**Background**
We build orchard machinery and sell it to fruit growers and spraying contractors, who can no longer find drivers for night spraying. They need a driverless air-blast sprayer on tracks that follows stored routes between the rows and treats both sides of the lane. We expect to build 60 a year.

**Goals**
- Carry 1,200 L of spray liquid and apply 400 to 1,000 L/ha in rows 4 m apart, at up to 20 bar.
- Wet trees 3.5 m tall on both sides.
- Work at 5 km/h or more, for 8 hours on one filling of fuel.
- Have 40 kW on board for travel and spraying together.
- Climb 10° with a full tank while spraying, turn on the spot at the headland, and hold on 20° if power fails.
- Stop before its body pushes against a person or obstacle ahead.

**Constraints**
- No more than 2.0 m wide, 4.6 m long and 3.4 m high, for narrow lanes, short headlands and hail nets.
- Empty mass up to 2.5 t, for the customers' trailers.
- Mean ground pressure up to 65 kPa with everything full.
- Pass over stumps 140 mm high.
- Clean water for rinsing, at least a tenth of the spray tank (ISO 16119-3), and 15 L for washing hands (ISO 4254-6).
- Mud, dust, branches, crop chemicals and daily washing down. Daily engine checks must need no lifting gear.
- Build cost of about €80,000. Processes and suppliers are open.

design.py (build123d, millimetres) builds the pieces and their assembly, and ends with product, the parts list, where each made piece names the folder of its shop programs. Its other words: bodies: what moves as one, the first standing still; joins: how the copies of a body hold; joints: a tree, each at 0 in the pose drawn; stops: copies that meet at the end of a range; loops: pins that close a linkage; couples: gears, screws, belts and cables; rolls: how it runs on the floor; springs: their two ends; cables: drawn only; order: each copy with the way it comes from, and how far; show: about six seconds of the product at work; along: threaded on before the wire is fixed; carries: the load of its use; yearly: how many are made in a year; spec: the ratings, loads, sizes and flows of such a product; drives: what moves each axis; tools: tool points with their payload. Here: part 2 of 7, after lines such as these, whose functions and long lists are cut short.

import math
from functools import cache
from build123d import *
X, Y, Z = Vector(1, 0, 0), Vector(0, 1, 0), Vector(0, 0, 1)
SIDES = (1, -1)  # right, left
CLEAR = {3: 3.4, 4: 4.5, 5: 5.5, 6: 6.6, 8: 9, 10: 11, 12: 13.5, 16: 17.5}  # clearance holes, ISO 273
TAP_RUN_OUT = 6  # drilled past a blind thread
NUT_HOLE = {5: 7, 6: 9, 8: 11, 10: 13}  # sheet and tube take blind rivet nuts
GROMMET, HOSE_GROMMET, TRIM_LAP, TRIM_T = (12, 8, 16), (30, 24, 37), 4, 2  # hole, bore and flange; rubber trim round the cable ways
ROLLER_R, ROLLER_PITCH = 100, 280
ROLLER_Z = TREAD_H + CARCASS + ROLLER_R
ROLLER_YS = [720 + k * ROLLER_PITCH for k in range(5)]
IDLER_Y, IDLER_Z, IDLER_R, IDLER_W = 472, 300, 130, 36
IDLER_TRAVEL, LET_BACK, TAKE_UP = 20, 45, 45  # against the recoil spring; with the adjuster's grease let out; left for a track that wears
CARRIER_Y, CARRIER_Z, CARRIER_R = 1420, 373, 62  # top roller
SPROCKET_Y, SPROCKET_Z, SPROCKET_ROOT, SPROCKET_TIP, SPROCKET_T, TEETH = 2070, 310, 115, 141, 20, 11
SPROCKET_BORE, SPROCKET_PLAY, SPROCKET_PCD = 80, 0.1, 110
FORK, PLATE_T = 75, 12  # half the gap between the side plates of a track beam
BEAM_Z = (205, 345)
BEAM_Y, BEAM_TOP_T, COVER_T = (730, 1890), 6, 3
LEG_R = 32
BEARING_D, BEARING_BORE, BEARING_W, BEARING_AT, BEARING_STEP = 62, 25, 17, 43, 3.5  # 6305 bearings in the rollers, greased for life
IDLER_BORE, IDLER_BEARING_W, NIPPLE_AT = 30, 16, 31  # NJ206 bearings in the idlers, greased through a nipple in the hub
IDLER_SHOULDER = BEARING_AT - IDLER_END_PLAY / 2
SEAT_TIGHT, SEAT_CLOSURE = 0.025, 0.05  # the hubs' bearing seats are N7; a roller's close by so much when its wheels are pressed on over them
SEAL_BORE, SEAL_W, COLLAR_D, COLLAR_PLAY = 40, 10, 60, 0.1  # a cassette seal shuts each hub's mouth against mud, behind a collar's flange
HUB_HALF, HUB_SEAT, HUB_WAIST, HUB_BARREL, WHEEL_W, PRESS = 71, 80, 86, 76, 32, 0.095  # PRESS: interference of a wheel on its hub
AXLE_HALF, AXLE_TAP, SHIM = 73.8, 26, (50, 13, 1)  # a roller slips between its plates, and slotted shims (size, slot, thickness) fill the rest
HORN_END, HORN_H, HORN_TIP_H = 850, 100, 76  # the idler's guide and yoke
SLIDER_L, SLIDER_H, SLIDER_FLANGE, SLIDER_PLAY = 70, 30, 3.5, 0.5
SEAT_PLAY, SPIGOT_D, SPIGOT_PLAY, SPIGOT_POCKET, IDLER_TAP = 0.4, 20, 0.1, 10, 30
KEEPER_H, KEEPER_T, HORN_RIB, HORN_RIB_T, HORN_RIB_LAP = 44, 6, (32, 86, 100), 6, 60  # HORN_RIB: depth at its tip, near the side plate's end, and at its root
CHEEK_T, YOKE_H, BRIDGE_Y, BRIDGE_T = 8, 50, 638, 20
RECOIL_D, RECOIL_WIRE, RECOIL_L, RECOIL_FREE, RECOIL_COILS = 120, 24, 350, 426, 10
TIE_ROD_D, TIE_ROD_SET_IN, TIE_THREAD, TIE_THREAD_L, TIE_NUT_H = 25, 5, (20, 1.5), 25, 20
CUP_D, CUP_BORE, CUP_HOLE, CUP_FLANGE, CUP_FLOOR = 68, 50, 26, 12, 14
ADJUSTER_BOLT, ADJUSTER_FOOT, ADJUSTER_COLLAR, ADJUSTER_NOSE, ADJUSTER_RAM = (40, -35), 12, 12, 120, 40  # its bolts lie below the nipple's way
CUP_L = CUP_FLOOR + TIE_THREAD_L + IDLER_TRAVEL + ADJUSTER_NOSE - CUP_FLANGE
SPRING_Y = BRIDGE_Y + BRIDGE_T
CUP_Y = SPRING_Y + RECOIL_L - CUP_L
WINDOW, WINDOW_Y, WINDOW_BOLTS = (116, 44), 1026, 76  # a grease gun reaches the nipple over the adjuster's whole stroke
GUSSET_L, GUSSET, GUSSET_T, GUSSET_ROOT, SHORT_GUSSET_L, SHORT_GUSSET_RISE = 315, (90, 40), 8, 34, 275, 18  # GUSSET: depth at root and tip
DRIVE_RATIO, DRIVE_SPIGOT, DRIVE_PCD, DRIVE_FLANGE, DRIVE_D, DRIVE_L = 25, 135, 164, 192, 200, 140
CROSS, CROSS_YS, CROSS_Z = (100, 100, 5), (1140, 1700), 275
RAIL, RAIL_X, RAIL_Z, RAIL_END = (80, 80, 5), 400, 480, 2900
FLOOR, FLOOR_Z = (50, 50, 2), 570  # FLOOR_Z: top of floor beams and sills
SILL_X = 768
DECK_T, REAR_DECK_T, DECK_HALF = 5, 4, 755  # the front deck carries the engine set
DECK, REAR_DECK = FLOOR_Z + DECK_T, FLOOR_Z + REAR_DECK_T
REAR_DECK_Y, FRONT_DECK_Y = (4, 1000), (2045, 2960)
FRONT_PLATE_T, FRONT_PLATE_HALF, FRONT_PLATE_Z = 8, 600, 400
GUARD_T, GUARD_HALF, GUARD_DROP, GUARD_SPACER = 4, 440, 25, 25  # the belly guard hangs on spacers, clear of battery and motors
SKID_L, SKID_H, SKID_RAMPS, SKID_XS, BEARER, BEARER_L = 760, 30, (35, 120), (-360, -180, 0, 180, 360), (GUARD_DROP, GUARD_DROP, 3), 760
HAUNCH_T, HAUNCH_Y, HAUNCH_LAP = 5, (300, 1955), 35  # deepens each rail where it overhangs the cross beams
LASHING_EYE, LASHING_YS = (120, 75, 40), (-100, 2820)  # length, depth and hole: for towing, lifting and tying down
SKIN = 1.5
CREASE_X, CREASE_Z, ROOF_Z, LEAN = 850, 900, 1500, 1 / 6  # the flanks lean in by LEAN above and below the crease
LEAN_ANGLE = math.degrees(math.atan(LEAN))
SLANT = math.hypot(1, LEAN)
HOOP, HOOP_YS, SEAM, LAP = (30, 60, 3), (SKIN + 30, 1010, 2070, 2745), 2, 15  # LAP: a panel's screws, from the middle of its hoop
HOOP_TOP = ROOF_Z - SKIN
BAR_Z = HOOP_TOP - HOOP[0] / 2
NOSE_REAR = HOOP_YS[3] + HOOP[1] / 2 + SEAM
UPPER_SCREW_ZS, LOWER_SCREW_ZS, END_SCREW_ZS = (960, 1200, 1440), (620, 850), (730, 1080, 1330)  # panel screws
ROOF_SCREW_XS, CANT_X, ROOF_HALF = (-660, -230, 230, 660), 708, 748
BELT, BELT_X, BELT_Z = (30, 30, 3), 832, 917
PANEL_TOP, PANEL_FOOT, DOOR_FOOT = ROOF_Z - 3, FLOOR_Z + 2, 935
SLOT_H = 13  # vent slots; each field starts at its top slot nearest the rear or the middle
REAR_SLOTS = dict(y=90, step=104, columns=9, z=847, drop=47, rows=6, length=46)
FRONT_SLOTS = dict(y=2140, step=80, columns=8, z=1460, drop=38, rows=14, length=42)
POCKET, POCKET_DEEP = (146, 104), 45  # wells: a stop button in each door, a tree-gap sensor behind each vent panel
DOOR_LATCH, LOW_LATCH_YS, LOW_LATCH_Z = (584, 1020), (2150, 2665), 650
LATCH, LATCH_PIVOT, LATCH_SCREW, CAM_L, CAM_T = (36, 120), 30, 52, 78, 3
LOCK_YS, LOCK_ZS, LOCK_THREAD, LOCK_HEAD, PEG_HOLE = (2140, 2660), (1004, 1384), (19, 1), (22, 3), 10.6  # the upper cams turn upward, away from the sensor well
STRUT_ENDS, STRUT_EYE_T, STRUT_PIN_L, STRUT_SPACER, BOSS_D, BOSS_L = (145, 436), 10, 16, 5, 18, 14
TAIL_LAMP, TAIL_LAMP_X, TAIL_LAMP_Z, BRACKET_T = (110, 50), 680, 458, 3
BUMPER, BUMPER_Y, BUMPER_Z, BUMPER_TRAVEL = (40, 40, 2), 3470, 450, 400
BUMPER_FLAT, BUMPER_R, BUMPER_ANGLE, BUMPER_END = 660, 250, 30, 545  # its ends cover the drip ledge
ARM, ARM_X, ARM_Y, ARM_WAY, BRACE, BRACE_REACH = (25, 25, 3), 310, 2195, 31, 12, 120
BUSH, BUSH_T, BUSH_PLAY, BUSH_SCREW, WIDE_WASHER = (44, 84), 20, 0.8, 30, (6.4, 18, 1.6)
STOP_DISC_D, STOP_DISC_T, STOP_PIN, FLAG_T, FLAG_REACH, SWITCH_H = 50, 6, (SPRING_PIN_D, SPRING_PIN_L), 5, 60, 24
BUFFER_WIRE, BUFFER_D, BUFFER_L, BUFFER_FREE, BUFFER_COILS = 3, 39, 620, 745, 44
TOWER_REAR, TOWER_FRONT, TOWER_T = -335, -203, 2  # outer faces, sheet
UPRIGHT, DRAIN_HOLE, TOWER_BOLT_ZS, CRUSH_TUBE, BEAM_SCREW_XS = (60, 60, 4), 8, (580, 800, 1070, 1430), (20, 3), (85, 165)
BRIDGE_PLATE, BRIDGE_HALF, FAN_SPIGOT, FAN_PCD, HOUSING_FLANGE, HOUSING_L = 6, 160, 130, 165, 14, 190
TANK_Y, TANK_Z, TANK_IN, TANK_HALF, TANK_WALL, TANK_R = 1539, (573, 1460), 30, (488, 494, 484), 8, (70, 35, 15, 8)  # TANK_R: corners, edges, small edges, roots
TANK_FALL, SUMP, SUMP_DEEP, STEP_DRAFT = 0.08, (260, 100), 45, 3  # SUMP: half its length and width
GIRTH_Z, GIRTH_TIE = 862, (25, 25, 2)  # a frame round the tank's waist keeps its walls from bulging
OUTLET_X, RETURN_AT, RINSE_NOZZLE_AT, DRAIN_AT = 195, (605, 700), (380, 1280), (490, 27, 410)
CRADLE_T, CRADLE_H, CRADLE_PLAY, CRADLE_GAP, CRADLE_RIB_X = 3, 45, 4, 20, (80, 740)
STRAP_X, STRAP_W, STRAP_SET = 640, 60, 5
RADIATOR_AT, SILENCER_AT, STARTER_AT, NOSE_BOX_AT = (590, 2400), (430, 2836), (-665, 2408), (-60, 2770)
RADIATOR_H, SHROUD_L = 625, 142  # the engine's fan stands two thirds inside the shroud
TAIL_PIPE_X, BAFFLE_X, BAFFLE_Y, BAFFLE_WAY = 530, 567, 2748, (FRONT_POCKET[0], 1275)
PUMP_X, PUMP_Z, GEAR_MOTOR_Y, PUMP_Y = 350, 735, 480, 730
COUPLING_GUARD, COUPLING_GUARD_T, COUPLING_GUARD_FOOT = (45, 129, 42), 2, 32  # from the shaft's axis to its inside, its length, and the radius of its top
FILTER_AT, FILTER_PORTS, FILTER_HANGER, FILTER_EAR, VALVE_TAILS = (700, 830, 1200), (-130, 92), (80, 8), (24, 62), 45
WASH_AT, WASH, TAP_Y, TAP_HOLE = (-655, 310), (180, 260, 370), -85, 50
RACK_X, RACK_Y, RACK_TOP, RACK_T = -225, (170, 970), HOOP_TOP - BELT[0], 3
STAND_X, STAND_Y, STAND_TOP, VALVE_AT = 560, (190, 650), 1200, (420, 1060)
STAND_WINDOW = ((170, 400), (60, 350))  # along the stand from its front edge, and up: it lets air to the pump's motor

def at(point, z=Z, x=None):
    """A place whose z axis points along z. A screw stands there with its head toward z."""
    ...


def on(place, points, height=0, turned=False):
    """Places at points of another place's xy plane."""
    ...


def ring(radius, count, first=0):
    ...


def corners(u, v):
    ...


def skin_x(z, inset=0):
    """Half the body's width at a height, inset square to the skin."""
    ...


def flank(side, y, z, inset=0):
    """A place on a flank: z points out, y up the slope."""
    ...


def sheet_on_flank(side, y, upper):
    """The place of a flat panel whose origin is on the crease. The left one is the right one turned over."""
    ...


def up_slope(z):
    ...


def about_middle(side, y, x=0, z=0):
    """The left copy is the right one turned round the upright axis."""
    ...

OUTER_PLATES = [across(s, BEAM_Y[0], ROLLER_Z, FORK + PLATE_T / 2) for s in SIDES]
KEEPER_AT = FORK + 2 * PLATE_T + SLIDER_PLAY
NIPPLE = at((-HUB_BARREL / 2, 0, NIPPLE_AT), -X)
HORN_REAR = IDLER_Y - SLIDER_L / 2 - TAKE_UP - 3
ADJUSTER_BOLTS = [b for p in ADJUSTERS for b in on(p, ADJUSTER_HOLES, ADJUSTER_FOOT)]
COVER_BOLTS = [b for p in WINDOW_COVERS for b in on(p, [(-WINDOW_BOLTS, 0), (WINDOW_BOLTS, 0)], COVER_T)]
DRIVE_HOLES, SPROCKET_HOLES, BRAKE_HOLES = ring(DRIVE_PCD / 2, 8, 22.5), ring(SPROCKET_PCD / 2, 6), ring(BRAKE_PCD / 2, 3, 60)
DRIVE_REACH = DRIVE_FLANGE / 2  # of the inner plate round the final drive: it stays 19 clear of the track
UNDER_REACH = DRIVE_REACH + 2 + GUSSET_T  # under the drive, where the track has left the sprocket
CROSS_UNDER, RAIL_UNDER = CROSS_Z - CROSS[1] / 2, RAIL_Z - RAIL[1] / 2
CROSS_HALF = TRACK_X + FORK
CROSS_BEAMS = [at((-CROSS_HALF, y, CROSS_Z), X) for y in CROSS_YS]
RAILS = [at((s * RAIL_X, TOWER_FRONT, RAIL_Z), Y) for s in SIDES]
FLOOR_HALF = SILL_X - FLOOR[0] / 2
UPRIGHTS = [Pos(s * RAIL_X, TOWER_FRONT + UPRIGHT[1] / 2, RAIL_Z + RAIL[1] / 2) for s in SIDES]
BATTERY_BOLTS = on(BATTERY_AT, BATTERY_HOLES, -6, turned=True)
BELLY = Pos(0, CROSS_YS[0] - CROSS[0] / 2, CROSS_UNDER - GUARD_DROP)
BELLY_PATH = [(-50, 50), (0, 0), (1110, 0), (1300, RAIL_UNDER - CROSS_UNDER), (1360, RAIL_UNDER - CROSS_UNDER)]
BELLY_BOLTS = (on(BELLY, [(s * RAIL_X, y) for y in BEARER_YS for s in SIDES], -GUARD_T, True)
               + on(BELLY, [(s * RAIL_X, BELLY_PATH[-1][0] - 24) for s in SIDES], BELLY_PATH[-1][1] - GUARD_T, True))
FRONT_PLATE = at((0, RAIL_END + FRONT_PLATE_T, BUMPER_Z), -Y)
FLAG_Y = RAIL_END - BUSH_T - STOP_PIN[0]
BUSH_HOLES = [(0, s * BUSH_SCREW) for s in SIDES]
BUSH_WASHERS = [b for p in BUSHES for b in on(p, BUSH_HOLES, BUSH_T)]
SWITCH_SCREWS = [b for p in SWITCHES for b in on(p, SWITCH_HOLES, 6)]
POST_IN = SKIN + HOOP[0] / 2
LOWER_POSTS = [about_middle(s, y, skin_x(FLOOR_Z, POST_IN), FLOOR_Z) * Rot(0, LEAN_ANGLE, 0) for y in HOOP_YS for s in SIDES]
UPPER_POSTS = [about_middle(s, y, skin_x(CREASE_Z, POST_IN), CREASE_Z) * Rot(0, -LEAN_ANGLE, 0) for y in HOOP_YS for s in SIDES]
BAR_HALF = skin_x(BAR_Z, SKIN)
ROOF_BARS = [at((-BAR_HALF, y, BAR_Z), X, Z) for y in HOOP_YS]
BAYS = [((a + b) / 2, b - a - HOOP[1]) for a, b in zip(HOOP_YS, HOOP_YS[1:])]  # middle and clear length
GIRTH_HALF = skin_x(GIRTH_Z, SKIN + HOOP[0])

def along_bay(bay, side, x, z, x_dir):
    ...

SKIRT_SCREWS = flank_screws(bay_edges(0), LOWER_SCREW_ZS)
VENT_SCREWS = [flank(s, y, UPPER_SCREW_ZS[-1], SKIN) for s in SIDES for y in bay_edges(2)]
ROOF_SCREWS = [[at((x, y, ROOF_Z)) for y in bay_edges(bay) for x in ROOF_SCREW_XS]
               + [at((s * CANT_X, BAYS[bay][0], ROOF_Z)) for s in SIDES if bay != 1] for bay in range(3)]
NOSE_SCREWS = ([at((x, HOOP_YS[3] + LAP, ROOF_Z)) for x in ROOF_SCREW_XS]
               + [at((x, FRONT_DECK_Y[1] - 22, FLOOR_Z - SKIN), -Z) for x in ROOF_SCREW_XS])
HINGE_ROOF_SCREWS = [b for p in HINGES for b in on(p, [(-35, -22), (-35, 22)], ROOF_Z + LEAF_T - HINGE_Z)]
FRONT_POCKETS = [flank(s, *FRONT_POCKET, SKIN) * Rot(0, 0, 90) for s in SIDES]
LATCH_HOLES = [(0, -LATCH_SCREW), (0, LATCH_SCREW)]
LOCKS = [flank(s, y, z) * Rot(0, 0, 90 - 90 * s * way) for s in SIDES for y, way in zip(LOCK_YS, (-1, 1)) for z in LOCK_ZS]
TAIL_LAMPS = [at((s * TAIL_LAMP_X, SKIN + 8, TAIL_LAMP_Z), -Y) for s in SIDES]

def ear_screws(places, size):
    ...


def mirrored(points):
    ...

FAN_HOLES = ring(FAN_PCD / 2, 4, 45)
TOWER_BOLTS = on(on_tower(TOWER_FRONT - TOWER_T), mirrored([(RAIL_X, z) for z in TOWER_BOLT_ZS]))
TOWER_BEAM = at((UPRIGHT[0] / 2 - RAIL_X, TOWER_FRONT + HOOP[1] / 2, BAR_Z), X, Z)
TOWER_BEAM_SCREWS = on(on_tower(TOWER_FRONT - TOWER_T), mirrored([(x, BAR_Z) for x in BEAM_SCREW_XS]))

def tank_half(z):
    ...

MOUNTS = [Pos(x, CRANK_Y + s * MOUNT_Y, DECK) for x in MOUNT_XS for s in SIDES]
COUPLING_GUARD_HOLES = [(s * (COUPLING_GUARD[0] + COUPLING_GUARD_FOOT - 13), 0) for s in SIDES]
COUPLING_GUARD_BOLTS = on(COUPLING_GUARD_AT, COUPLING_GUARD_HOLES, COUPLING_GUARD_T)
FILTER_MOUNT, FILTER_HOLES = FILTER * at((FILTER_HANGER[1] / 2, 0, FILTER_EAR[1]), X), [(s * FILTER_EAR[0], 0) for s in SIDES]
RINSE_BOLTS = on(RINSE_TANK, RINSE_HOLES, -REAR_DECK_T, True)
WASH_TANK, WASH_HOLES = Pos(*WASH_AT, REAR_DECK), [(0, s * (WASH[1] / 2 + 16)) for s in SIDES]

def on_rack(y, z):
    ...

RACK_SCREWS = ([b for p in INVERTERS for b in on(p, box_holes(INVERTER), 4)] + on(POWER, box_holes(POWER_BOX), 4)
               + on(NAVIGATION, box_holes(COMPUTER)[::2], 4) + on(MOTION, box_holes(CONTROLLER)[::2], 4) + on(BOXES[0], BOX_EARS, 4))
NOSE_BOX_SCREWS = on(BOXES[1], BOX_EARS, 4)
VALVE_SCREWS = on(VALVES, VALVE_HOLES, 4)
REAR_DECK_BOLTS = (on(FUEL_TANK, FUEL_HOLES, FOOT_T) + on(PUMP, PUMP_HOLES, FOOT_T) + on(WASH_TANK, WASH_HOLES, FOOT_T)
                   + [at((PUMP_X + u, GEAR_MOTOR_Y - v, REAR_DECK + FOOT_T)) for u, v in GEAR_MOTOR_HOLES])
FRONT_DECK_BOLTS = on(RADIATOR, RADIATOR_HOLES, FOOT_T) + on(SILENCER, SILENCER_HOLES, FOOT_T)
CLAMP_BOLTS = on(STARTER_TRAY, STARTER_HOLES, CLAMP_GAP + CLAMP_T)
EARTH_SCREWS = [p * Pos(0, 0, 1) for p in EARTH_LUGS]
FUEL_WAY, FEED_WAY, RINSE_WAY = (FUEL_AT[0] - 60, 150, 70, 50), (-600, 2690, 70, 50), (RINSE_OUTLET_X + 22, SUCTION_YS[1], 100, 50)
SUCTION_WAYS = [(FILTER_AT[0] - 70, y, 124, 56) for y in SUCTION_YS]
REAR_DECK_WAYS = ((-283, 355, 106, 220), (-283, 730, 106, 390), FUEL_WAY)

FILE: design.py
FRONT_DECK_WAYS = ((-325, 2152, 90, 90), FEED_WAY, (-235, 2832, 90, 90), (102, 2832, 90, 90), (TAIL_PIPE_X, SILENCER_AT[1], 76, 76))
AIR_WAYS = ((-100, 2410, 600, 360), (697, 2240, 90, 270), (697, 2575, 90, 280))  # in, under the engine and its drain plug; out, behind the radiator
HOSE_WAYS, FIREWALL_WAY = mirrored([(500, 650)]), (-590, 1456)
RACK_SLOTS = BOX_SLOT, PUMP_SLOT, AERIAL_SLOT = (626, 1003, 76, 40), (367, 660, 76, 40), (322, 988, 130, 40)  # y, z, length and height, in the switchgear panel
WAY_R = 16


# ======================================================================== Features

def face_of(points):
    """A polygon. A third number rounds its corner; a negative one chamfers it."""
    with BuildSketch() as sketch:
        Polygon(*[p[:2] for p in points], align=None)
        for u, v, size in (p for p in points if len(p) > 2):
            corner = sketch.vertices().sort_by_distance((u, v))[0]
            fillet(corner, size) if size > 0 else chamfer(corner, -size)
    return sketch.sketch.face()


def turn(points, mode=Mode.ADD):
    """Revolves a section of (radius, z) about z."""
    revolve(Plane.XZ * face_of(points), Axis.Z, mode=mode)


def slab(points, z0, z1, plane=Plane.XY, mode=Mode.ADD):
    extrude(plane.offset(z0) * face_of(points), z1 - z0, dir=plane.z_dir, mode=mode)


def block(x, y, z, r=0, place=Location(), mode=Mode.ADD):
    """A block between two values on each axis (one number: so wide about 0), with upright edges of radius r."""
    (x0, x1), (y0, y1), (z0, z1) = (sorted(v) if isinstance(v, tuple) else (-v / 2, v / 2) for v in (x, y, z))
    slab([(u, v, r) if r else (u, v) for u, v in ((x0, y0), (x1, y0), (x1, y1), (x0, y1))], z0, z1, Plane(place), mode)


def rod(d, start, end, mode=Mode.ADD):
    """A cylinder between two points, or between two heights on z."""
    start, end = (Vector(0, 0, p) if isinstance(p, (int, float)) else Vector(p) for p in (start, end))
    with Locations(at(start, end - start)):
        Cylinder(d / 2, (end - start).length, align=(Align.CENTER, Align.CENTER, Align.MIN), mode=mode)


def hexagon(across_flats, z0, z1, mode=Mode.ADD):
    slab(ring(across_flats / math.sqrt(3), 6), z0, z1, mode=mode)


def holes(d, points, z0, z1):
    with Locations(*[(u, v, (z0 + z1) / 2) for u, v in points]):
        Cylinder(d / 2, abs(z1 - z0), mode=Mode.SUBTRACT)


def drill(d, places, depth, frame):
    """Holes under screws, in a piece that stands at frame."""
    with Locations(*[frame.inverse() * p * Pos(0, 0, 1) for p in places]):
        Cylinder(d / 2, depth + 1, align=(Align.CENTER, Align.CENTER, Align.MAX), mode=Mode.SUBTRACT)


def slots(points, length, plane=Plane.XY, height=SLOT_H):
    with BuildSketch(plane) as sketch:
        with Locations(*points):
            SlotOverall(length, height)
    extrude(sketch.sketch, 2 * SKIN, both=True, mode=Mode.SUBTRACT)


def box_tube(section, length, mitres=(0, 0)):
    """Box tube along z, with its ends sawn at these angles."""
    w, h, wall = section
    with BuildSketch(Plane.XY.offset(-w)) as sketch:
        RectangleRounded(w, h, 2 * wall)
        RectangleRounded(w - 2 * wall, h - 2 * wall, wall, mode=Mode.SUBTRACT)
    extrude(sketch.sketch, length + 2 * w)
    saw_ends(length, mitres)


def saw_ends(length, mitres):
    for z, mitre, keep in zip((0, length), mitres, (Keep.TOP, Keep.BOTTOM)):
        split(bisect_by=Plane((0, 0, z), z_dir=Z.rotate(Axis.Y, -mitre)), keep=keep)


def fold(facets, t, r=None):
    """Sheet metal. facets are polygons of its inside, each with an edge on an edge of an earlier one, where it is bent
    with the radius r. The metal lies on the side from which the first polygon runs anticlockwise."""
    r = r or t
    rims = [[Vector(p) for p in facet] for facet in facets]
    sides_of = lambda rim: list(zip(rim, rim[1:] + rim[:1]))
    normal = lambda rim: sum((a.cross(b) for a, b in sides_of(rim)), Vector()).normalized()
    polygon = lambda *points: Face(Wire.make_polygon(points))
    flats, bends = [polygon(*rim) for rim in rims], []
    for child in range(1, len(rims)):
        parent, a, b, p, q = next((k, a, b, p, q) for k in range(child) for a, b in sides_of(rims[k]) for p, q in sides_of(rims[child])
                                  if all(abs((e - a).length + (b - e).length - (b - a).length) < 1e-6 for e in (p, q)))
        way = (b - a).normalized()
        if way.dot(q - p) > 0:
            rims[child].reverse()
        start, end = sorted(way.dot(e - a) for e in (p, q))
        n0, n1 = normal(rims[parent]), normal(rims[child])
        in0, in1, angle = n0.cross(way), way.cross(n1), n0.get_angle(n1)
        outward = n0.dot(in1) < 0
        radius = r if outward else r + t
        back = radius * math.tan(math.radians(angle / 2))
        strip = lambda u0, u1, inward, deep: polygon(*(a + way * u + inward * v for u, v in ((u0, -1), (u1, -1), (u1, deep), (u0, deep))))
        tab = (start > 6 * t, (b - a).length - end > 6 * t)
        flats[parent] -= strip(start if tab[0] else -4 * t, end if tab[1] else (b - a).length + 4 * t, in0, back)
        for u, relieved in zip((start - 1.5 * t, end), tab):  # reliefs beside a flange that ends inside the blank
            if relieved:
                flats[parent] -= strip(u, u + 1.5 * t, in0, back + t)
        flats[child] -= strip(start - 4 * t, end + 4 * t, in1, back)
        bends.append((parent, child, a, way, a + in0 * back, a + in1 * back, start, end, n0, angle, radius, outward))
    for flat, rim in zip(flats, rims):
        extrude(flat.faces()[0], t, dir=normal(rim))
    for parent, child, a, way, line0, line1, start, end, n0, angle, radius, outward in bends:
        for k, line in ((parent, line0), (child, line1)):
            reach = [way.dot(Vector(v) - a) for v in flats[k].vertices() if (Vector(v) - line).cross(way).length < 1e-4]
            start, end = max(start, min(reach)), min(end, max(reach))
        p, q = line0 + way * start, line0 + way * end
        revolve(polygon(p, q, q + n0 * t, p + n0 * t), Axis(line0 + n0 * (-radius if outward else radius), way if outward else -way), angle)


def folded_strip(path, width, t, plane=Plane.XY, r=None):
    """A strip bent along a path in a plane; the metal lies to the right of the path."""
    z0, z1 = width if isinstance(width, tuple) else (-width / 2, width / 2)
    fold([[plane.from_local_coords(p) for p in ((*a, z0), (*b, z0), (*b, z1), (*a, z1))] for a, b in zip(path, path[1:])], t, r)


def pan(length, width, depth, t, leans=(0, 0), place=Location()):
    """A tray of these inside sizes, open toward z, whose ends and sides may lean outward."""
    u, v, gap = length / 2, width / 2, 2 * t
    facets = [[(x, y, 0) for x, y in reversed(corners(u, v))]]
    for s in SIDES:
        facets.append([(s * u, gap - v, 0), (s * u, v - gap, 0), (s * (u + leans[0] * depth), v - gap, depth), (s * (u + leans[0] * depth), gap - v, depth)])
        facets.append([(gap - u, s * v, 0), (u - gap, s * v, 0), (u - gap, s * (v + leans[1] * depth), depth), (gap - u, s * (v + leans[1] * depth), depth)])
    fold([[(place * Pos(p)).position for p in facet] for facet in facets], t)


# ======================================================================== Running gear

def side_plate(drive_end):
    """Scalloped plate of a track beam. The origin is at its rear edge, level with the roller axles."""
    local = lambda y, z: (y - BEAM_Y[0], z - ROLLER_Z)
    (rear, under), (front, top) = local(BEAM_Y[0], BEAM_Z[0]), local(BEAM_Y[1], BEAM_Z[1])
    hump, axles = local(CARRIER_Y, CARRIER_Z), [local(y, ROLLER_Z) for y in ROLLER_YS]
    rim = [(rear, top, 10), (rear, under + 40, 10), (axles[0][0] - LEG_R, under, 20)]
    arch = lambda y: under - 45 * (drive_end and y in CROSS_YS)  # the inner plate is deeper where a cross beam passes through it
    for k, ((u, _), y) in enumerate(zip(axles, ROLLER_YS)):
        rim += [(u - 70, arch(y - ROLLER_PITCH / 2), 25)] * (k > 0) + [(u - LEG_R + 6 * (k > 0), -LEG_R, 25), (u + LEG_R - 6, -LEG_R, 25)]
        rim += [(u + 70, arch(y + ROLLER_PITCH / 2), 25)] * (k < 4)
    u, v = local(SPROCKET_Y, SPROCKET_Z)
    reach, tangent = DRIVE_REACH, math.acos(DRIVE_REACH / UNDER_REACH)
    nose = [(u, v - UNDER_REACH), (u + reach * math.sin(tangent), v - reach * math.cos(tangent)), (u, v + reach), (u - 70, v + reach, 60)]
    rim += [(front, under), *nose, (front - 110, top, 60)] if drive_end else [(front, under, 25), (front, top, 25)]
    rim += [(hump[0] + 65, top, 20), (hump[0] + 22, hump[1] + 26, 25), (hump[0] - 22, hump[1] + 26, 25), (hump[0] - 65, top, 20)]
    slab(rim, -PLATE_T / 2, PLATE_T / 2)
    if drive_end:
        rod(2 * reach, (u, v, -PLATE_T / 2), (u, v, PLATE_T / 2))
        holes(DRIVE_SPIGOT + 0.4, [(u, v)], -PLATE_T, PLATE_T)
        holes(CLEAR[10], [(u + a, v + b) for a, b in DRIVE_HOLES], -PLATE_T, PLATE_T)
    holes(CLEAR[12], axles + [hump], -PLATE_T, PLATE_T)
    return local


def make_outer_plate():
    with BuildPart() as plate:
        local = side_plate(drive_end=False)
        block(*WINDOW, 2 * PLATE_T, 12, Pos(local(WINDOW_Y, IDLER_Z)), Mode.SUBTRACT)  # window to the grease nipple
        drill(8, COVER_BOLTS[:2], 20, OUTER_PLATES[0])
    return plate.part


def make_inner_plate():
    with BuildPart() as plate:
        local = side_plate(drive_end=True)
        for y in CROSS_YS:
            block(CROSS[0] + 0.6, CROSS[1] + 0.6, 2 * PLATE_T, 2 * CROSS[2], Pos(local(y, CROSS_Z - 0.3)), Mode.SUBTRACT)
    return plate.part


def make_beam_top():
    with BuildPart() as plate:
        block(2 * FORK, (0, BEAM_Y[1] - BEAM_Y[0]), (0, BEAM_TOP_T))
        block(IDLER_W + 20, 110, 20, 8, Pos(0, CARRIER_Y - BEAM_Y[0]), Mode.SUBTRACT)
        block(RECOIL_D - 6, 2 * (CUP_Y + CUP_L + CUP_FLANGE + ADJUSTER_COLLAR + LET_BACK + 5 - BEAM_Y[0]), 20, 12, mode=Mode.SUBTRACT)  # for recoil spring and adjuster
    return plate.part


def make_idler_horn():
    """Forked plate in which the idler slides. The origin is on the idler's axis."""
    rear, front, end, slot = HORN_REAR - IDLER_Y, HORN_END - IDLER_Y, SLIDER_L / 2 + LET_BACK, SLIDER_H / 2 + SLIDER_PLAY
    half = [(end, slot), (rear, slot, -3), (rear, HORN_TIP_H / 2, 10), (0, HORN_H / 2, 20), (front, HORN_H / 2, 20)]
    with BuildPart() as horn:
        slab(half + [(p[0], -p[1], *p[2:]) for p in reversed(half)], -PLATE_T / 2, PLATE_T / 2)
    return horn.part


def horn_rib(lap):
    """Runs along the inner horn and the inner plate. The origin is where that plate meets the rear cross beam; y is inboard."""
    tip, knee, step = (y - CROSS_YS[0] + CROSS[0] / 2 for y in (HORN_REAR + 10, BEAM_Y[0] - 40, HORN_END))
    root = [(-20, 0), (0, PLATE_T), (lap, PLATE_T)] if lap else [(-20, 0), (0, PLATE_T)]  # clear of the cross beam's weld
    with BuildPart() as rib:
        slab([(tip, PLATE_T), (step, PLATE_T), (step + PLATE_T, 0), *root, (lap, HORN_RIB[2]), (knee, HORN_RIB[1], 200), (tip, HORN_RIB[0], 12)], -HORN_RIB_T / 2, HORN_RIB_T / 2)
    return rib.part


def make_upper_horn_rib():
    return horn_rib(HORN_RIB_LAP)


def make_lower_horn_rib():
    return horn_rib(0)


SLIDER_T = KEEPER_AT - FORK - CHEEK_T


def make_idler_slider():
    with BuildPart() as slider:
        block(SLIDER_L, YOKE_H, (0, SLIDER_FLANGE))
        block(SLIDER_L, SLIDER_H, (0, SLIDER_T))
        holes(CLEAR[12], [(0, 0)], 0, SLIDER_T)
        holes(SPIGOT_D, [(0, 0)], 0, SPIGOT_POCKET)
    return slider.part


def make_slider_keeper():
    with BuildPart() as keeper:
        block(SLIDER_L, KEEPER_H, (0, KEEPER_T), 5)
        holes(CLEAR[12], [(0, 0)], 0, KEEPER_T)
    return keeper.part


def make_yoke_cheek():
    """Its fork is open to the rear, and the axle bears on the fork's floor."""
    rear, front, half, slot = -SLIDER_L / 2, SPRING_Y - IDLER_Y, YOKE_H / 2, (IDLER_BORE + SEAT_PLAY) / 2
    with BuildPart() as cheek:
        with BuildSketch():
            with BuildLine():
                Polyline((-SEAT_PLAY / 2, slot), (rear + 3, slot), (rear, slot + 3), (rear, half), (front, half))
                mirror(about=Plane.XZ)
                Line((front, half), (front, -half))
                ThreePointArc((-SEAT_PLAY / 2, slot), (IDLER_BORE / 2, 0), (-SEAT_PLAY / 2, -slot))
            make_face()
        extrude(amount=CHEEK_T)
    return cheek.part


def make_yoke_bridge():
    with BuildPart() as bridge:
        block(2 * FORK, YOKE_H, (0, BRIDGE_T))
        rod(RECOIL_D, 0, BRIDGE_T)
        holes(TIE_ROD_D, [(0, 0)], 0, BRIDGE_T)
    return bridge.part


TIE_ROD_L = CUP_Y + CUP_FLOOR - BRIDGE_Y - TIE_ROD_SET_IN


def make_tie_rod():
    """Its nut stops on the shoulder, which sets the spring's preload."""
    r, thread = TIE_ROD_D / 2, TIE_THREAD[0] / 2
    with BuildPart() as bar:
        turn([(0, 0), (r, 0), (r, TIE_ROD_L, -0.5), (thread - 1.2, TIE_ROD_L), (thread - 1.2, TIE_ROD_L + 3), (thread, TIE_ROD_L + 3),
              (thread, TIE_ROD_L + TIE_THREAD_L, -1.2), (0, TIE_ROD_L + TIE_THREAD_L)])
    return bar.part


def make_spring_cup():
    """Reaches into the recoil spring. Its flange seats the spring, and the tie rod's nut bears on its floor."""
    hole, top = CUP_HOLE / 2, CUP_L + CUP_FLANGE
    with BuildPart() as cup:
        turn([(hole, 0), (CUP_D / 2, 0, -2), (CUP_D / 2, CUP_L), (RECOIL_D / 2 - 1, CUP_L), (RECOIL_D / 2 - 1, top, -1), (CUP_BORE / 2, top, -1),
              (CUP_BORE / 2, CUP_FLOOR), (hole, CUP_FLOOR)])
    return cup.part


def gusset(length):
    with BuildPart() as plate:
        slab([(0, 12), (12, 0), (length, 0), (length, GUSSET[1], -15), (0, GUSSET[0])], -GUSSET_T / 2, GUSSET_T / 2)
    return plate.part


def make_drive_gusset():
    return gusset(GUSSET_L)


def make_short_gusset():
    return gusset(SHORT_GUSSET_L)


def make_window_cover():
    with BuildPart() as cover:
        block(2 * WINDOW_BOLTS + 32, WINDOW[1] + 24, (0, COVER_T), 16)
        holes(CLEAR[8], [(-WINDOW_BOLTS, 0), (WINDOW_BOLTS, 0)], 0, COVER_T)
    return cover.part


def hub_bore(tight, shoulder):
    """Two seats for a bearing and a seal, with a shoulder each, from +z to -z, so much smaller than the outer rings."""
    half = [((BEARING_D - tight) / 2, HUB_HALF, -1), ((BEARING_D - tight) / 2, shoulder), (BEARING_D / 2 - BEARING_STEP, shoulder)]
    return half + [(p[0], -p[1], *p[2:]) for p in reversed(half)]


def make_roller_hub():
    seat, shoulder = (HUB_SEAT + PRESS) / 2, HUB_HALF - WHEEL_W
    with BuildPart() as hub:
        turn([(seat, -HUB_HALF, -1), (seat, -shoulder), (HUB_WAIST / 2, -shoulder), (HUB_WAIST / 2, shoulder), (seat, shoulder), (seat, HUB_HALF, -1)]
             + hub_bore(SEAT_TIGHT - SEAT_CLOSURE, BEARING_AT))  # bored G7, and N7 once the wheels are on
    return hub.part


def stepped_hub(shoulder):
    seat, barrel, half = (HUB_SEAT + PRESS) / 2, HUB_BARREL / 2, IDLER_W / 2
    with BuildPart() as hub:
        turn([(barrel, -HUB_HALF, -1), (barrel, -half - 2.5), (HUB_WAIST / 2, -half - 2.5), (HUB_WAIST / 2, -half), (seat, -half),
              (seat, half, -1), (barrel, half), (barrel, HUB_HALF, -1)] + hub_bore(SEAT_TIGHT, shoulder))
    return hub.part


def make_carrier_hub():
    return stepped_hub(BEARING_AT)


def make_idler_hub():
    with BuildPart() as hub:
        add(stepped_hub(IDLER_SHOULDER))
        drill(6, [NIPPLE], 15, Location())
    return hub.part


def wheel_section(radius, width, stock=0, bore=HUB_SEAT / 2):
    """A dished cast wheel about its middle plane. With stock it is the casting: that much fuller, with draft."""
    half, web, boss, rim, draft = width / 2 + stock, 5, HUB_SEAT / 2 + 13, radius - 13, 0.06 * stock / 2.5
    edge = () if stock else (-1,)
    upper = [(radius + stock, half, *edge), (rim + 0.15 * (half - width / 2), half), (rim - 0.15 * (width / 2 - web), web, 5),
             (boss + 0.15 * (width / 2 - web), web, 5), (boss - 0.15 * (half - width / 2), half), (bore, half, *edge)]
    lower = [(p[0], -p[1], *p[2:]) for p in reversed(upper)]
    return upper + [(bore - draft * half, 0)] * bool(stock) + lower + [(radius + stock + draft * half, 0)] * bool(stock)


def make_roller_wheel():
    with BuildPart() as wheel:
        turn(wheel_section(ROLLER_R, WHEEL_W))
    return wheel.part


def make_idler_wheel():
    with BuildPart() as wheel:
        turn(wheel_section(IDLER_R, IDLER_W))
    return wheel.part


def make_carrier_wheel():
    with BuildPart() as wheel:
        turn([(r, z * IDLER_W / 2, -1) for r, z in ((HUB_SEAT / 2, -1), (CARRIER_R, -1), (CARRIER_R, 1), (HUB_SEAT / 2, 1))])
    return wheel.part


def wheel_axle(bore, end, tap):
    """end: the section of one end, from its journal outward."""
    half = [(bore / 2 + BEARING_STEP, BEARING_AT), (bore / 2, BEARING_AT), *end, (0, end[-1][1])]
    with BuildPart() as axle:
        turn([(p[0], -p[1], *p[2:]) for p in reversed(half)] + half)
        for s in SIDES:
            rod(12, s * end[-1][1], s * (end[-1][1] - tap), Mode.SUBTRACT)
            rod(10.2, s * end[-1][1], s * (end[-1][1] - tap - TAP_RUN_OUT), Mode.SUBTRACT)
    return axle.part


def make_roller_axle():
    return wheel_axle(BEARING_BORE, [(BEARING_BORE / 2, AXLE_HALF, -1)], AXLE_TAP)


IDLER_AXLE_HALF = FORK + CHEEK_T + SPIGOT_POCKET - 1


def make_idler_axle():
    """Its journals reach through the yoke's cheeks: 190 MPa of bending at full recoil."""
    shoulder, spigot = FORK + CHEEK_T - 0.5, (SPIGOT_D - SPIGOT_PLAY) / 2
    return wheel_axle(IDLER_BORE, [(IDLER_BORE / 2, shoulder, -0.5), (spigot, shoulder), (spigot, IDLER_AXLE_HALF, -1)], IDLER_TAP)


def wheel_collar(bore, start, end):
    """Clamps a bearing's inner ring, carries the seal's sleeve, and keeps stones off the seal with its flange."""
    inside, nose, seal, flange = (bore + COLLAR_PLAY) / 2, bore / 2 + BEARING_STEP, HUB_HALF - SEAL_W - start, HUB_HALF + 1 - start
    with BuildPart() as collar:
        turn([(inside, 0), (nose, 0), (nose, seal), (SEAL_BORE / 2, seal, -0.5), (SEAL_BORE / 2, flange), (COLLAR_D / 2, flange),
              (COLLAR_D / 2, end - start, -0.5), (inside, end - start)])
    return collar.part


def make_dirt_collar():
    return wheel_collar(BEARING_BORE, BEARING_AT + BEARING_W, FORK - SHIM[2])


def make_idler_collar():
    return wheel_collar(IDLER_BORE, BEARING_AT + IDLER_BEARING_W, FORK)


def sprocket(bore):
    flank_half, tip_half = 17, 7
    foot = math.sqrt(SPROCKET_ROOT ** 2 - flank_half ** 2)
    with BuildPart() as wheel:
        with BuildSketch():
            Circle(SPROCKET_ROOT)
            with PolarLocations(0, TEETH):
                add(face_of([(foot, -flank_half), (SPROCKET_TIP, -tip_half, 5), (SPROCKET_TIP, tip_half, 5), (foot, flank_half)]))
            Circle(bore / 2, mode=Mode.SUBTRACT)
        extrude(amount=SPROCKET_T)
        holes(CLEAR[12], SPROCKET_HOLES, 0, SPROCKET_T)
    return wheel.part


def make_sprocket():
    return sprocket(SPROCKET_BORE + SPROCKET_PLAY)


# ======================================================================== Chassis

def tube_piece(section, length, mitres=(0, 0), drilled=(), frame=None):
    """A sawn length of box tube. drilled: (diameter, screws, depth under their heads)."""
    with BuildPart() as tube:
        box_tube(section, length, mitres)
        for d, places, depth in drilled:
            drill(d, places, depth, frame)
    return tube.part


def make_rear_cross_beam():
    return tube_piece(CROSS, 2 * CROSS_HALF, drilled=[(NUT_HOLE[10], ADJUSTER_BOLTS + BATTERY_BOLTS[1::2], 25), (NUT_HOLE[10], BELLY_BOLTS[:2], 45)], frame=CROSS_BEAMS[0])


def make_front_cross_beam():
    return tube_piece(CROSS, 2 * CROSS_HALF, drilled=[(NUT_HOLE[10], BATTERY_BOLTS[::2], 20), (NUT_HOLE[10], BELLY_BOLTS[2:4], 45)], frame=CROSS_BEAMS[1])


def make_rail_post():
    return tube_piece(RAIL, RAIL_UNDER - CROSS_Z - CROSS[1] / 2)


def make_rail():
    return tube_piece(RAIL, RAIL_END - TOWER_FRONT, drilled=[(NUT_HOLE[10], BELLY_BOLTS[4:5], 45)], frame=RAILS[0])


def make_rail_haunch():
    """Laps the rail's outer side and stands on both cross beams. The origin is on the rear one."""
    (rear, front), under = (y - CROSS_YS[0] for y in HAUNCH_Y), RAIL_UNDER - CROSS_Z - CROSS[1] / 2
    with BuildPart() as haunch:
        slab([(rear, under + HAUNCH_LAP, 10), (rear, under, 10), (-CROSS[0] / 2, 0), (CROSS_YS[1] - CROSS_YS[0] + CROSS[0] / 2, 0),
              (front, under - 15, 10), (front, under + HAUNCH_LAP, 10)], -HAUNCH_T / 2, HAUNCH_T / 2)
    return haunch.part


def make_lashing_eye():
    length, depth, hole = LASHING_EYE
    with BuildPart() as eye:
        slab([(-length / 2, 0), (-hole + 5, -depth, 30), (hole - 5, -depth, 30), (length / 2, 0)], -PLATE_T / 2, PLATE_T / 2)
        holes(hole, [(0, hole - depth)], -PLATE_T, PLATE_T)
    return eye.part


def make_floor_beam():
    return tube_piece(FLOOR, 2 * FLOOR_HALF)

def make_sill():
    return tube_piece(FLOOR, NOSE_REAR - SEAM - SKIN)


def make_upright():
    drain = UPRIGHTS[0] * at((0, UPRIGHT[1] / 2, 10), Y)
    return tube_piece(UPRIGHT, HOOP_TOP - UPRIGHTS[0].position.Z, drilled=[(CRUSH_TUBE[0], TOWER_BOLTS[:4], 70), (DRAIN_HOLE, [drain], 10)], frame=UPRIGHTS[0])


def make_upright_cap():
    with BuildPart() as cap:
        block(UPRIGHT[0] - UPRIGHT[2], UPRIGHT[1] - UPRIGHT[2], (0, BRACKET_T), 1.5 * UPRIGHT[2])
    return cap.part


def make_crush_tube():
    """Welded through an upright, so that a tower bolt clamps solid metal."""
    with BuildPart() as tube:
        rod(CRUSH_TUBE[0], 0, UPRIGHT[1])
        rod(CRUSH_TUBE[0] - 2 * CRUSH_TUBE[1], 0, UPRIGHT[1], Mode.SUBTRACT)
    return tube.part


def make_tower_beam():
    return tube_piece(HOOP, 2 * RAIL_X - UPRIGHT[0], drilled=[(NUT_HOLE[6], TOWER_BEAM_SCREWS, 10)], frame=TOWER_BEAM)


def make_tower_tie():
    return tube_piece(HOOP, SKIN - TOWER_FRONT - UPRIGHT[1])


def post_holes(zs):
    """Every post has the holes of all: two rows for side panels, one each way for a wall."""
    y = HOOP_YS[0]
    ends = [at((skin_x(z, POST_IN), y + way * HOOP[1] / 2, z), way * Y) for way in SIDES for z in END_SCREW_ZS if zs[0] < z < zs[-1]]
    return [(NUT_HOLE[6], [flank(1, y + way * LAP, z) for way in SIDES for z in zs] + ends, 10)]


def make_lower_post():
    return tube_piece(HOOP, (CREASE_Z - FLOOR_Z) * SLANT, (LEAN_ANGLE, LEAN_ANGLE), post_holes(LOWER_SCREW_ZS), LOWER_POSTS[0])


def make_upper_post():
    return tube_piece(HOOP, (HOOP_TOP - HOOP[0] - CREASE_Z) * SLANT, (-LEAN_ANGLE, -LEAN_ANGLE), post_holes(UPPER_SCREW_ZS), UPPER_POSTS[0])


def make_roof_bar():
    y = HOOP_YS[0]
    screws = ([at((x, y + way * LAP, ROOF_Z)) for way in SIDES for x in ROOF_SCREW_XS]
              + [at((s * STRAP_X, y + way * HOOP[1] / 2, BAR_Z), way * Y) for way in SIDES for s in SIDES])
    return tube_piece(HOOP, 2 * BAR_HALF, (LEAN_ANGLE, -LEAN_ANGLE), [(NUT_HOLE[6], screws, 10)], ROOF_BARS[0])


def make_rear_cant_rail():
    return tube_piece(HOOP, BAYS[0][1], drilled=[(NUT_HOLE[6], ROOF_SCREWS[0][-2:-1], 10), (NUT_HOLE[5], HINGE_ROOF_SCREWS[:4], 12)],
                      frame=along_bay(0, 1, CANT_X, BAR_Z, Z))


def make_front_cant_rail():
    return tube_piece(HOOP, BAYS[2][1], drilled=[(NUT_HOLE[6], ROOF_SCREWS[2][-2:-1], 10)], frame=along_bay(2, 1, CANT_X, BAR_Z, Z))


def make_belt_rail():
    return tube_piece(BELT, BAYS[0][1])


def make_girth_rail():
    """Across the hoop behind the tank and the one before it: the tank's end walls bear on them."""
    return tube_piece(HOOP, 2 * GIRTH_HALF, (-LEAN_ANGLE, LEAN_ANGLE))


def make_girth_tie():
    """Along each flank of the tank, from hoop to hoop."""
    return tube_piece(GIRTH_TIE, BAYS[1][1])


def make_panel_stiffener():
    return tube_piece(BELT, RACK_Y[1] - RACK_Y[0] - 4 * RACK_T)


def make_drain_tab():
    with BuildPart() as tab:
        block(60, (-30, FLOOR_Z - FLOOR[1] - DRAIN_AT[2]), (-BRACKET_T, 0), 3)
        holes(27, [(0, 0)], -BRACKET_T, 0)
    return tab.part


def make_strut_boss():
    with BuildPart() as boss:
        rod(BOSS_D, -BOSS_L, 0)
        rod(6, -BOSS_L, 0, Mode.SUBTRACT)
    return boss.part


def deck(span, t, ways):
    block(2 * DECK_HALF, (0, span[1] - span[0]), (0, t), 10)
    for x, y, length, width in ways:
        block(length, width, 3 * t, WAY_R, Pos(x, y - span[0]), Mode.SUBTRACT)
    return Pos(0, span[0], FLOOR_Z)


def make_rear_deck():
    with BuildPart() as plate:
        frame = deck(REAR_DECK_Y, REAR_DECK_T, (*REAR_DECK_WAYS, *SUCTION_WAYS, RINSE_WAY))
        drill(NUT_HOLE[8], REAR_DECK_BOLTS + COUPLING_GUARD_BOLTS, 20, frame)
        drill(CLEAR[8], RINSE_BOLTS, 10, frame)
        drill(TAP_HOLE, [WASH_TANK * Pos(0, TAP_Y)], 10, frame)
    return plate.part


def make_front_deck():
    with BuildPart() as plate:
        frame = deck(FRONT_DECK_Y, DECK_T, FRONT_DECK_WAYS + AIR_WAYS)
        drill(CLEAR[12], MOUNTS, 10, frame)
        drill(NUT_HOLE[8], FRONT_DECK_BOLTS + CLAMP_BOLTS, 20, frame)
        drill(NUT_HOLE[6], NOSE_BOX_SCREWS + NOSE_SCREWS[4:] + EARTH_SCREWS[1:], 12, frame)
    return plate.part


def make_front_plate():
    top, under = FLOOR_Z - BUMPER_Z, FRONT_PLATE_Z - BUMPER_Z
    with BuildPart() as plate:
        slab([(-FRONT_PLATE_HALF, top), (-FRONT_PLATE_HALF, top - 60, 20), (-RAIL_X - 70, under, 30), (RAIL_X + 70, under, 30),
              (FRONT_PLATE_HALF, top - 60, 20), (FRONT_PLATE_HALF, top)], 0, FRONT_PLATE_T)
        for s in SIDES:
            block(ARM_WAY, ARM_WAY, 4 * FRONT_PLATE_T, 4, Pos(s * ARM_X, 0), Mode.SUBTRACT)
        drill(6, BUSH_WASHERS[:4], BUSH_T + FRONT_PLATE_T, FRONT_PLATE)
        drill(5, SWITCH_SCREWS, 6 + FRONT_PLATE_T, FRONT_PLATE)
    return plate.part


def make_guide_hanger():
    """Welded to the inside of a rail. The origin is on the bumper arm's axis."""
    reach, top = RAIL_X - RAIL[0] / 2 - ARM_X, RAIL_Z + RAIL[1] / 2 - 2 * RAIL[2] - BUMPER_Z
    with BuildPart() as hanger:
        slab([(reach, -20), (reach, top), (-BUSH[0] / 2, BUSH[1] / 2, 10), (-BUSH[0] / 2, -BUSH[1] / 2, 10), (BUSH[0] / 2, -BUSH[1] / 2, 10)], -FRONT_PLATE_T / 2, FRONT_PLATE_T / 2)
        block(ARM_WAY, ARM_WAY, 2 * FRONT_PLATE_T, 4, mode=Mode.SUBTRACT)
        holes(6, BUSH_HOLES, -FRONT_PLATE_T, FRONT_PLATE_T)
    return hanger.part


def make_belly_guard():
    with BuildPart() as guard:
        folded_strip(BELLY_PATH, 2 * GUARD_HALF, GUARD_T, Plane.YZ, 6)
        drill(CLEAR[10], BELLY_BOLTS, 6, BELLY)
    return guard.part


def make_guard_spacer():
    with BuildPart() as spacer:
        rod(GUARD_SPACER, 0, GUARD_DROP)
        holes(CLEAR[10], [(0, 0)], 0, GUARD_DROP)
    return spacer.part


def make_guard_bearer():
    return tube_piece(BEARER, BEARER_L)


def make_skid():
    """Stands on edge under the guard, with a ramp at each end."""
    with BuildPart() as skid:
        slab([(0, 0), (0, -6), (SKID_RAMPS[0], -SKID_H, 20), (SKID_L - SKID_RAMPS[1], -SKID_H, 60), (SKID_L, -6), (SKID_L, 0)], -PLATE_T / 2, PLATE_T / 2)
    return skid.part


def make_fan_bridge():
    """Channel between the uprights that carries the fan's motor and bearing."""
    with BuildPart() as bridge:
        folded_strip([(-BRIDGE_HALF, 55), (-BRIDGE_HALF, 0), (BRIDGE_HALF, 0), (BRIDGE_HALF, 55)], 2 * RAIL_X - UPRIGHT[0], BRIDGE_PLATE, Plane.XZ, 8)
        holes(FAN_SPIGOT + 0.4, [(0, 0)], -BRIDGE_PLATE, 0)
        holes(CLEAR[10], FAN_HOLES, -BRIDGE_PLATE, 0)
    return bridge.part


def upright_channel(span, top):
    """A panel that stands on the deck, with its face at x = 0 and two flanges toward +x."""
    length = span[1] - span[0]
    folded_strip([(60, length), (RACK_T, length), (RACK_T, 0), (60, 0)], (0, top - REAR_DECK), RACK_T)


RACK, STAND = Pos(RACK_X, RACK_Y[0], REAR_DECK), Pos(STAND_X, STAND_Y[1], REAR_DECK) * Rot(0, 0, 180)


def make_switchgear_panel():
    with BuildPart() as panel:
        upright_channel(RACK_Y, RACK_TOP)
        drill(NUT_HOLE[6], RACK_SCREWS + EARTH_SCREWS[:1], 10, RACK)
        for y, z, length, height in RACK_SLOTS:
            block(length, height, 4 * RACK_T, WAY_R, RACK.inverse() * on_rack(y, z), Mode.SUBTRACT)
    return panel.part


def make_valve_stand():
    with BuildPart() as panel:
        upright_channel(STAND_Y, STAND_TOP)
        block(*STAND_WINDOW, 4 * RACK_T, 30, Plane.YZ.location, Mode.SUBTRACT)
        drill(NUT_HOLE[6], VALVE_SCREWS, 10, STAND)
    return panel.part


def make_tank_cradle():
    """One half, sloping as the tank's floor does. The origin is under the tank's keel."""
    edge = (skin_x(TANK_Z[0]) - TANK_IN + CRADLE_PLAY) / (1 - LEAN * TANK_FALL)
    v, gap, notch = tank_half(TANK_Z[0] + edge * TANK_FALL + CRADLE_H) + CRADLE_PLAY, 2 * CRADLE_T, (SUMP[0] + 25, SUMP[1] + 24)
    floor = lambda x, y, up=0: Vector(x, y, x * TANK_FALL) + Vector(-TANK_FALL, 0, 1).normalized() * up
    half = [(CRADLE_GAP, notch[1]), (CRADLE_GAP, v), (edge, v)]
    rim = [floor(*p) for p in [notch, *half] + [(x, -y) for x, y in reversed([notch, *half])]]
    flank_up = Vector(LEAN, 0, 1) * CRADLE_H
    ends = [[floor(CRADLE_GAP, s * v), floor(edge - gap, s * v), floor(edge - gap, s * v, CRADLE_H), floor(CRADLE_GAP, s * v, CRADLE_H)] for s in SIDES]
    with BuildPart() as cradle:
        fold([rim, [floor(edge, gap - v), floor(edge, v - gap), floor(edge, v - gap) + flank_up, floor(edge, gap - v) + flank_up], *ends], CRADLE_T)
    return cradle.part


def make_cradle_rib():
    """A wedge on a floor beam."""
    top = lambda x: (x, x * TANK_FALL + CRADLE_T * (1 - math.hypot(1, TANK_FALL)))
    with BuildPart() as rib:
        slab([(CRADLE_RIB_X[0], 0), (CRADLE_RIB_X[1], 0), top(CRADLE_RIB_X[1]), top(CRADLE_RIB_X[0])], -CRADLE_T / 2, CRADLE_T / 2)
    return rib.part


def make_filter_hanger():
    """Welded under the right cant rail."""
    with BuildPart() as hanger:
        top = HOOP_TOP - HOOP[0] - FILTER_MOUNT.position.Z
        slab([(-FILTER_HANGER[0] / 2, -18, 8), (FILTER_HANGER[0] / 2, -18, 8), (FILTER_HANGER[0] / 2, top), (-FILTER_HANGER[0] / 2, top)], -FILTER_HANGER[1], 0)
        holes(8, FILTER_HOLES, -FILTER_HANGER[1], 0)
    return hanger.part


def make_coupling_guard():
    """A hood over shaft and coupling, from the gear motor's face to the pump's."""
    (u, length, r), t = COUPLING_GUARD, COUPLING_GUARD_T
    top, toe = PUMP_Z - REAR_DECK + u, u + COUPLING_GUARD_FOOT
    with BuildPart() as guard:
        folded_strip([(u, top / 2), (u, top), (-u, top), (-u, top / 2)], length, t, Plane.XZ, r)
        for s in SIDES:
            folded_strip([(s * toe, 0), (s * u, 0), (s * u, top / 2)][::s], length, t, Plane.XZ)
        holes(CLEAR[8], COUPLING_GUARD_HOLES, 0, COUPLING_GUARD_T)
    return guard.part


BAFFLE = Pos(BAFFLE_X, RADIATOR_AT[1], DECK)


def make_air_baffle():
    """Boxes the radiator's hot air in, away from the tank, so that it leaves by the right flank, the deck and the roof and doesn't come round again."""
    rear, front, top, head = HOOP_YS[2] + HOOP[1] / 2 + SKIN, BAFFLE_Y, HOOP_TOP - HOOP[0], RADIATOR_H - 10
    window = [(RADIATOR_AT[1] + v, DECK + z) for v, z in ((-280, 0), (-280, 12), (-240, 12), (-240, head), (240, head), (240, 12), (280, 12), (280, 0))]
    tongue = [(HOOP_YS[3] - 115, top), (HOOP_YS[3] - 115, HOOP_TOP - 2), (rear + 15, HOOP_TOP - 2), (rear + 15, top)]
    wall = [(BAFFLE_X, y, z) for y, z in [(rear, DECK), *window, (front, DECK), (front, top), *tongue, (rear, top)]]
    flanges = [[(BAFFLE_X, y, DECK), *((skin_x(z, SKIN + HOOP[0] + gap), y, z) for z in (DECK, CREASE_Z, top)), (BAFFLE_X, y, top)] for y, gap in ((front, 1), (rear, 7))]
    with BuildPart() as baffle:
        fold(shifted([wall[::-1], *flanges], BAFFLE), SKIN)
        drill(GROMMET[0], [at((BAFFLE_X, *BAFFLE_WAY), X)], 4, BAFFLE)
    return baffle.part


TAIL_BRACKET = Pos(0, SKIN, FLOOR_Z - FLOOR[1])


def tail_bracket(side):
    """Plate under a rear corner for the tail lamp, with its gusset along the sill."""
    t, drop = BRACKET_T, 120
    x = SILL_X + FLOOR[0] / 2 - 8 - t
    with BuildPart() as bracket:
        fold([[(600, 8 + t, 0), (600, 8 + t, -drop), (x, 8 + t, -drop), (x, 8 + t, 0)],
              [(x, 8 + t, 0), (x, 8 + t, -drop), (x, 50, -drop), (x, 290, -12), (x, 290, 0)]], t)
        drill(NUT_HOLE[5], ear_screws(TAIL_LAMPS[:1], TAIL_LAMP), 12, TAIL_BRACKET)
        drill(14, TAIL_LAMPS[:1], 8, TAIL_BRACKET)
        if side < 0:
            mirror(about=Plane.YZ, mode=Mode.REPLACE)
    return bracket.part


def make_right_tail_bracket():
    return tail_bracket(1)


def make_left_tail_bracket():
    return tail_bracket(-1)


# ======================================================================== Bumper

def make_bumper_bar():
    """The origin is in the middle of the straight; the ends sweep back toward -y."""
    w, h, wall = BUMPER
    with BuildPart() as bar:
        with BuildLine() as path:
            middle = Line((-BUMPER_FLAT / 2, 0), (BUMPER_FLAT / 2, 0))
            for s in SIDES:
                bend = JernArc(middle @ (s > 0), (s, 0), BUMPER_R, -s * BUMPER_ANGLE)
                Line(bend @ 1, bend @ 1 + bend % 1 * BUMPER_END)
        way = path.wire()
        with BuildSketch(Plane(way @ 0, Z, way % 0)):
            RectangleRounded(h, w, 2 * wall)
            RectangleRounded(h - 2 * wall, w - 2 * wall, wall, mode=Mode.SUBTRACT)
        sweep(path=way)
    return bar.part


def bumper_end(side):
    a = math.radians(BUMPER_ANGLE)
    way = Vector(side * math.cos(a), -math.sin(a))
    return at(Vector(side * (BUMPER_FLAT / 2 + BUMPER_R * math.sin(a)), BUMPER_Y - BUMPER_R * (1 - math.cos(a)), BUMPER_Z) + way * BUMPER_END, way, Z)


ARM_L = BUMPER_Y - BUMPER[0] / 2 - ARM_Y
BRACE_L = BRACE_REACH * math.sqrt(2)


def make_bumper_arm():
    with BuildPart() as arm:
        box_tube(ARM, ARM_L)
        pin = FLAG_Y + STOP_PIN[0] / 2 - ARM_Y
        rod(STOP_PIN[0], (-ARM[0], 0, pin), (ARM[0], 0, pin), Mode.SUBTRACT)
    return arm.part


def make_bumper_brace():
    with BuildPart() as brace:
        block(BRACE, BRACE, (-BRACE, BRACE_L + BRACE))
        saw_ends(BRACE_L, (-45, 45))
    return brace.part


def arm_hole(depth):
    block(ARM[0] + BUSH_PLAY, ARM[1] + BUSH_PLAY, (0, depth), 4, mode=Mode.SUBTRACT)


def make_guide_bush():
    """The front pair stops the arms' pins, and the rear pair seats the springs."""
    with BuildPart() as bush:
        block(*BUSH, (0, BUSH_T), 8)
        arm_hole(BUSH_T)
        holes(CLEAR[6], BUSH_HOLES, 0, BUSH_T)
    return bush.part


def make_stop_disc():
    """Welded on an arm. It meets the front plate at the end of the stroke, before the bar reaches the nose."""
    with BuildPart() as disc:
        rod(STOP_DISC_D, 0, STOP_DISC_T)
        block(ARM[0] + 0.2, ARM[1] + 0.2, (0, STOP_DISC_T), 2 * ARM[2], mode=Mode.SUBTRACT)
    return disc.part


def make_switch_flag():
    """The spring holds it against the arm's pin, 4 mm from the switch's face. It leaves straight back, and no other metal is near."""
    with BuildPart() as flag:
        block((-22, FLAG_REACH + 22), 44, (0, FLAG_T), 6)
        arm_hole(FLAG_T)
    return flag.part


def coil(outer, wire, length):
    with BuildPart() as spring:
        rod(outer, 0, length)
        rod(outer - 2 * wire, 0, length, Mode.SUBTRACT)
    return spring.part


def make_recoil_spring():
    return coil(RECOIL_D, RECOIL_WIRE, RECOIL_L)


def make_bumper_spring():
    return coil(BUFFER_D, BUFFER_WIRE, BUFFER_L)


# ======================================================================== Body panels

def slot_field(field, y0):
    return [(field["y"] + c * field["step"] - y0, up_slope(field["z"] - r * field["drop"]), c, r) for c in range(field["columns"]) for r in range(field["rows"])]


def make_rear_skirt():
    with BuildPart() as panel:
        block((SKIN - HOOP_YS[0], HOOP_YS[1] - SEAM - HOOP_YS[0]), (up_slope(PANEL_FOOT), -SEAM), SKIN, 2)
        slots([p[:2] for p in slot_field(REAR_SLOTS, HOOP_YS[0])], REAR_SLOTS["length"])
        drill(CLEAR[6], SKIRT_SCREWS[:4], 4, sheet_on_flank(1, HOOP_YS[0], False))
    return panel.part


def make_vent_panel():
    """Two fields of slots; the upper one makes way for the sensor well, which stays on its post."""
    frame = sheet_on_flank(1, HOOP_YS[2], True)
    with BuildPart() as panel:
        block((SEAM, NOSE_REAR - SEAM - HOOP_YS[2]), (SEAM, up_slope(PANEL_TOP)), SKIN, 2)
        slots([(u, v) for u, v, c, r in slot_field(FRONT_SLOTS, HOOP_YS[2]) if r != 7 and not (c > 5 and 1 < r < 7) and not (c == 0 and r in (2, 12))], FRONT_SLOTS["length"])
        block(POCKET[0] - 2, POCKET[1] - 2, 10, 4, frame.inverse() * FRONT_POCKETS[0], Mode.SUBTRACT)
        drill(PEG_HOLE, [p * Pos(0, 0, SKIN) for p in VENT_SCREWS[:2]], 4, frame)
        drill(LOCK_THREAD[0] + 0.3, LOCKS[:4], 4, frame)
    return panel.part


def flank_facet(y0, y1, z0, z1):
    """The inside of the right flank between two stations and two heights."""
    return [(skin_x(z, SKIN), y, z) for y, z in ((y0, z0), (y1, z0), (y1, z1), (y0, z1))]


def return_flange(y0, y1, z, width=24):
    x = skin_x(z, SKIN)
    return [(x, y0, z), (x, y1, z), (x - width, y1, z), (x - width, y0, z)]


def latch_cutouts(latches, frame):
    for place in latches:
        block(LATCH[0] - 8, 2 * LATCH_SCREW - 16, 10, 4, frame.inverse() * place, Mode.SUBTRACT)
        drill(CLEAR[4], on(place, LATCH_HOLES), 4, frame)


def shifted(facets, origin):
    return [[Vector(p) - origin.position for p in facet] for facet in facets]


MIDDLE_PANEL = about_middle(1, BAYS[1][0], CREASE_X, CREASE_Z)
HATCH = about_middle(1, sum(LOW_LATCH_YS) / 2, CREASE_X, CREASE_Z)
DOORS = [Pos(s * CREASE_X, HOOP_YS[0], CREASE_Z) for s in SIDES]
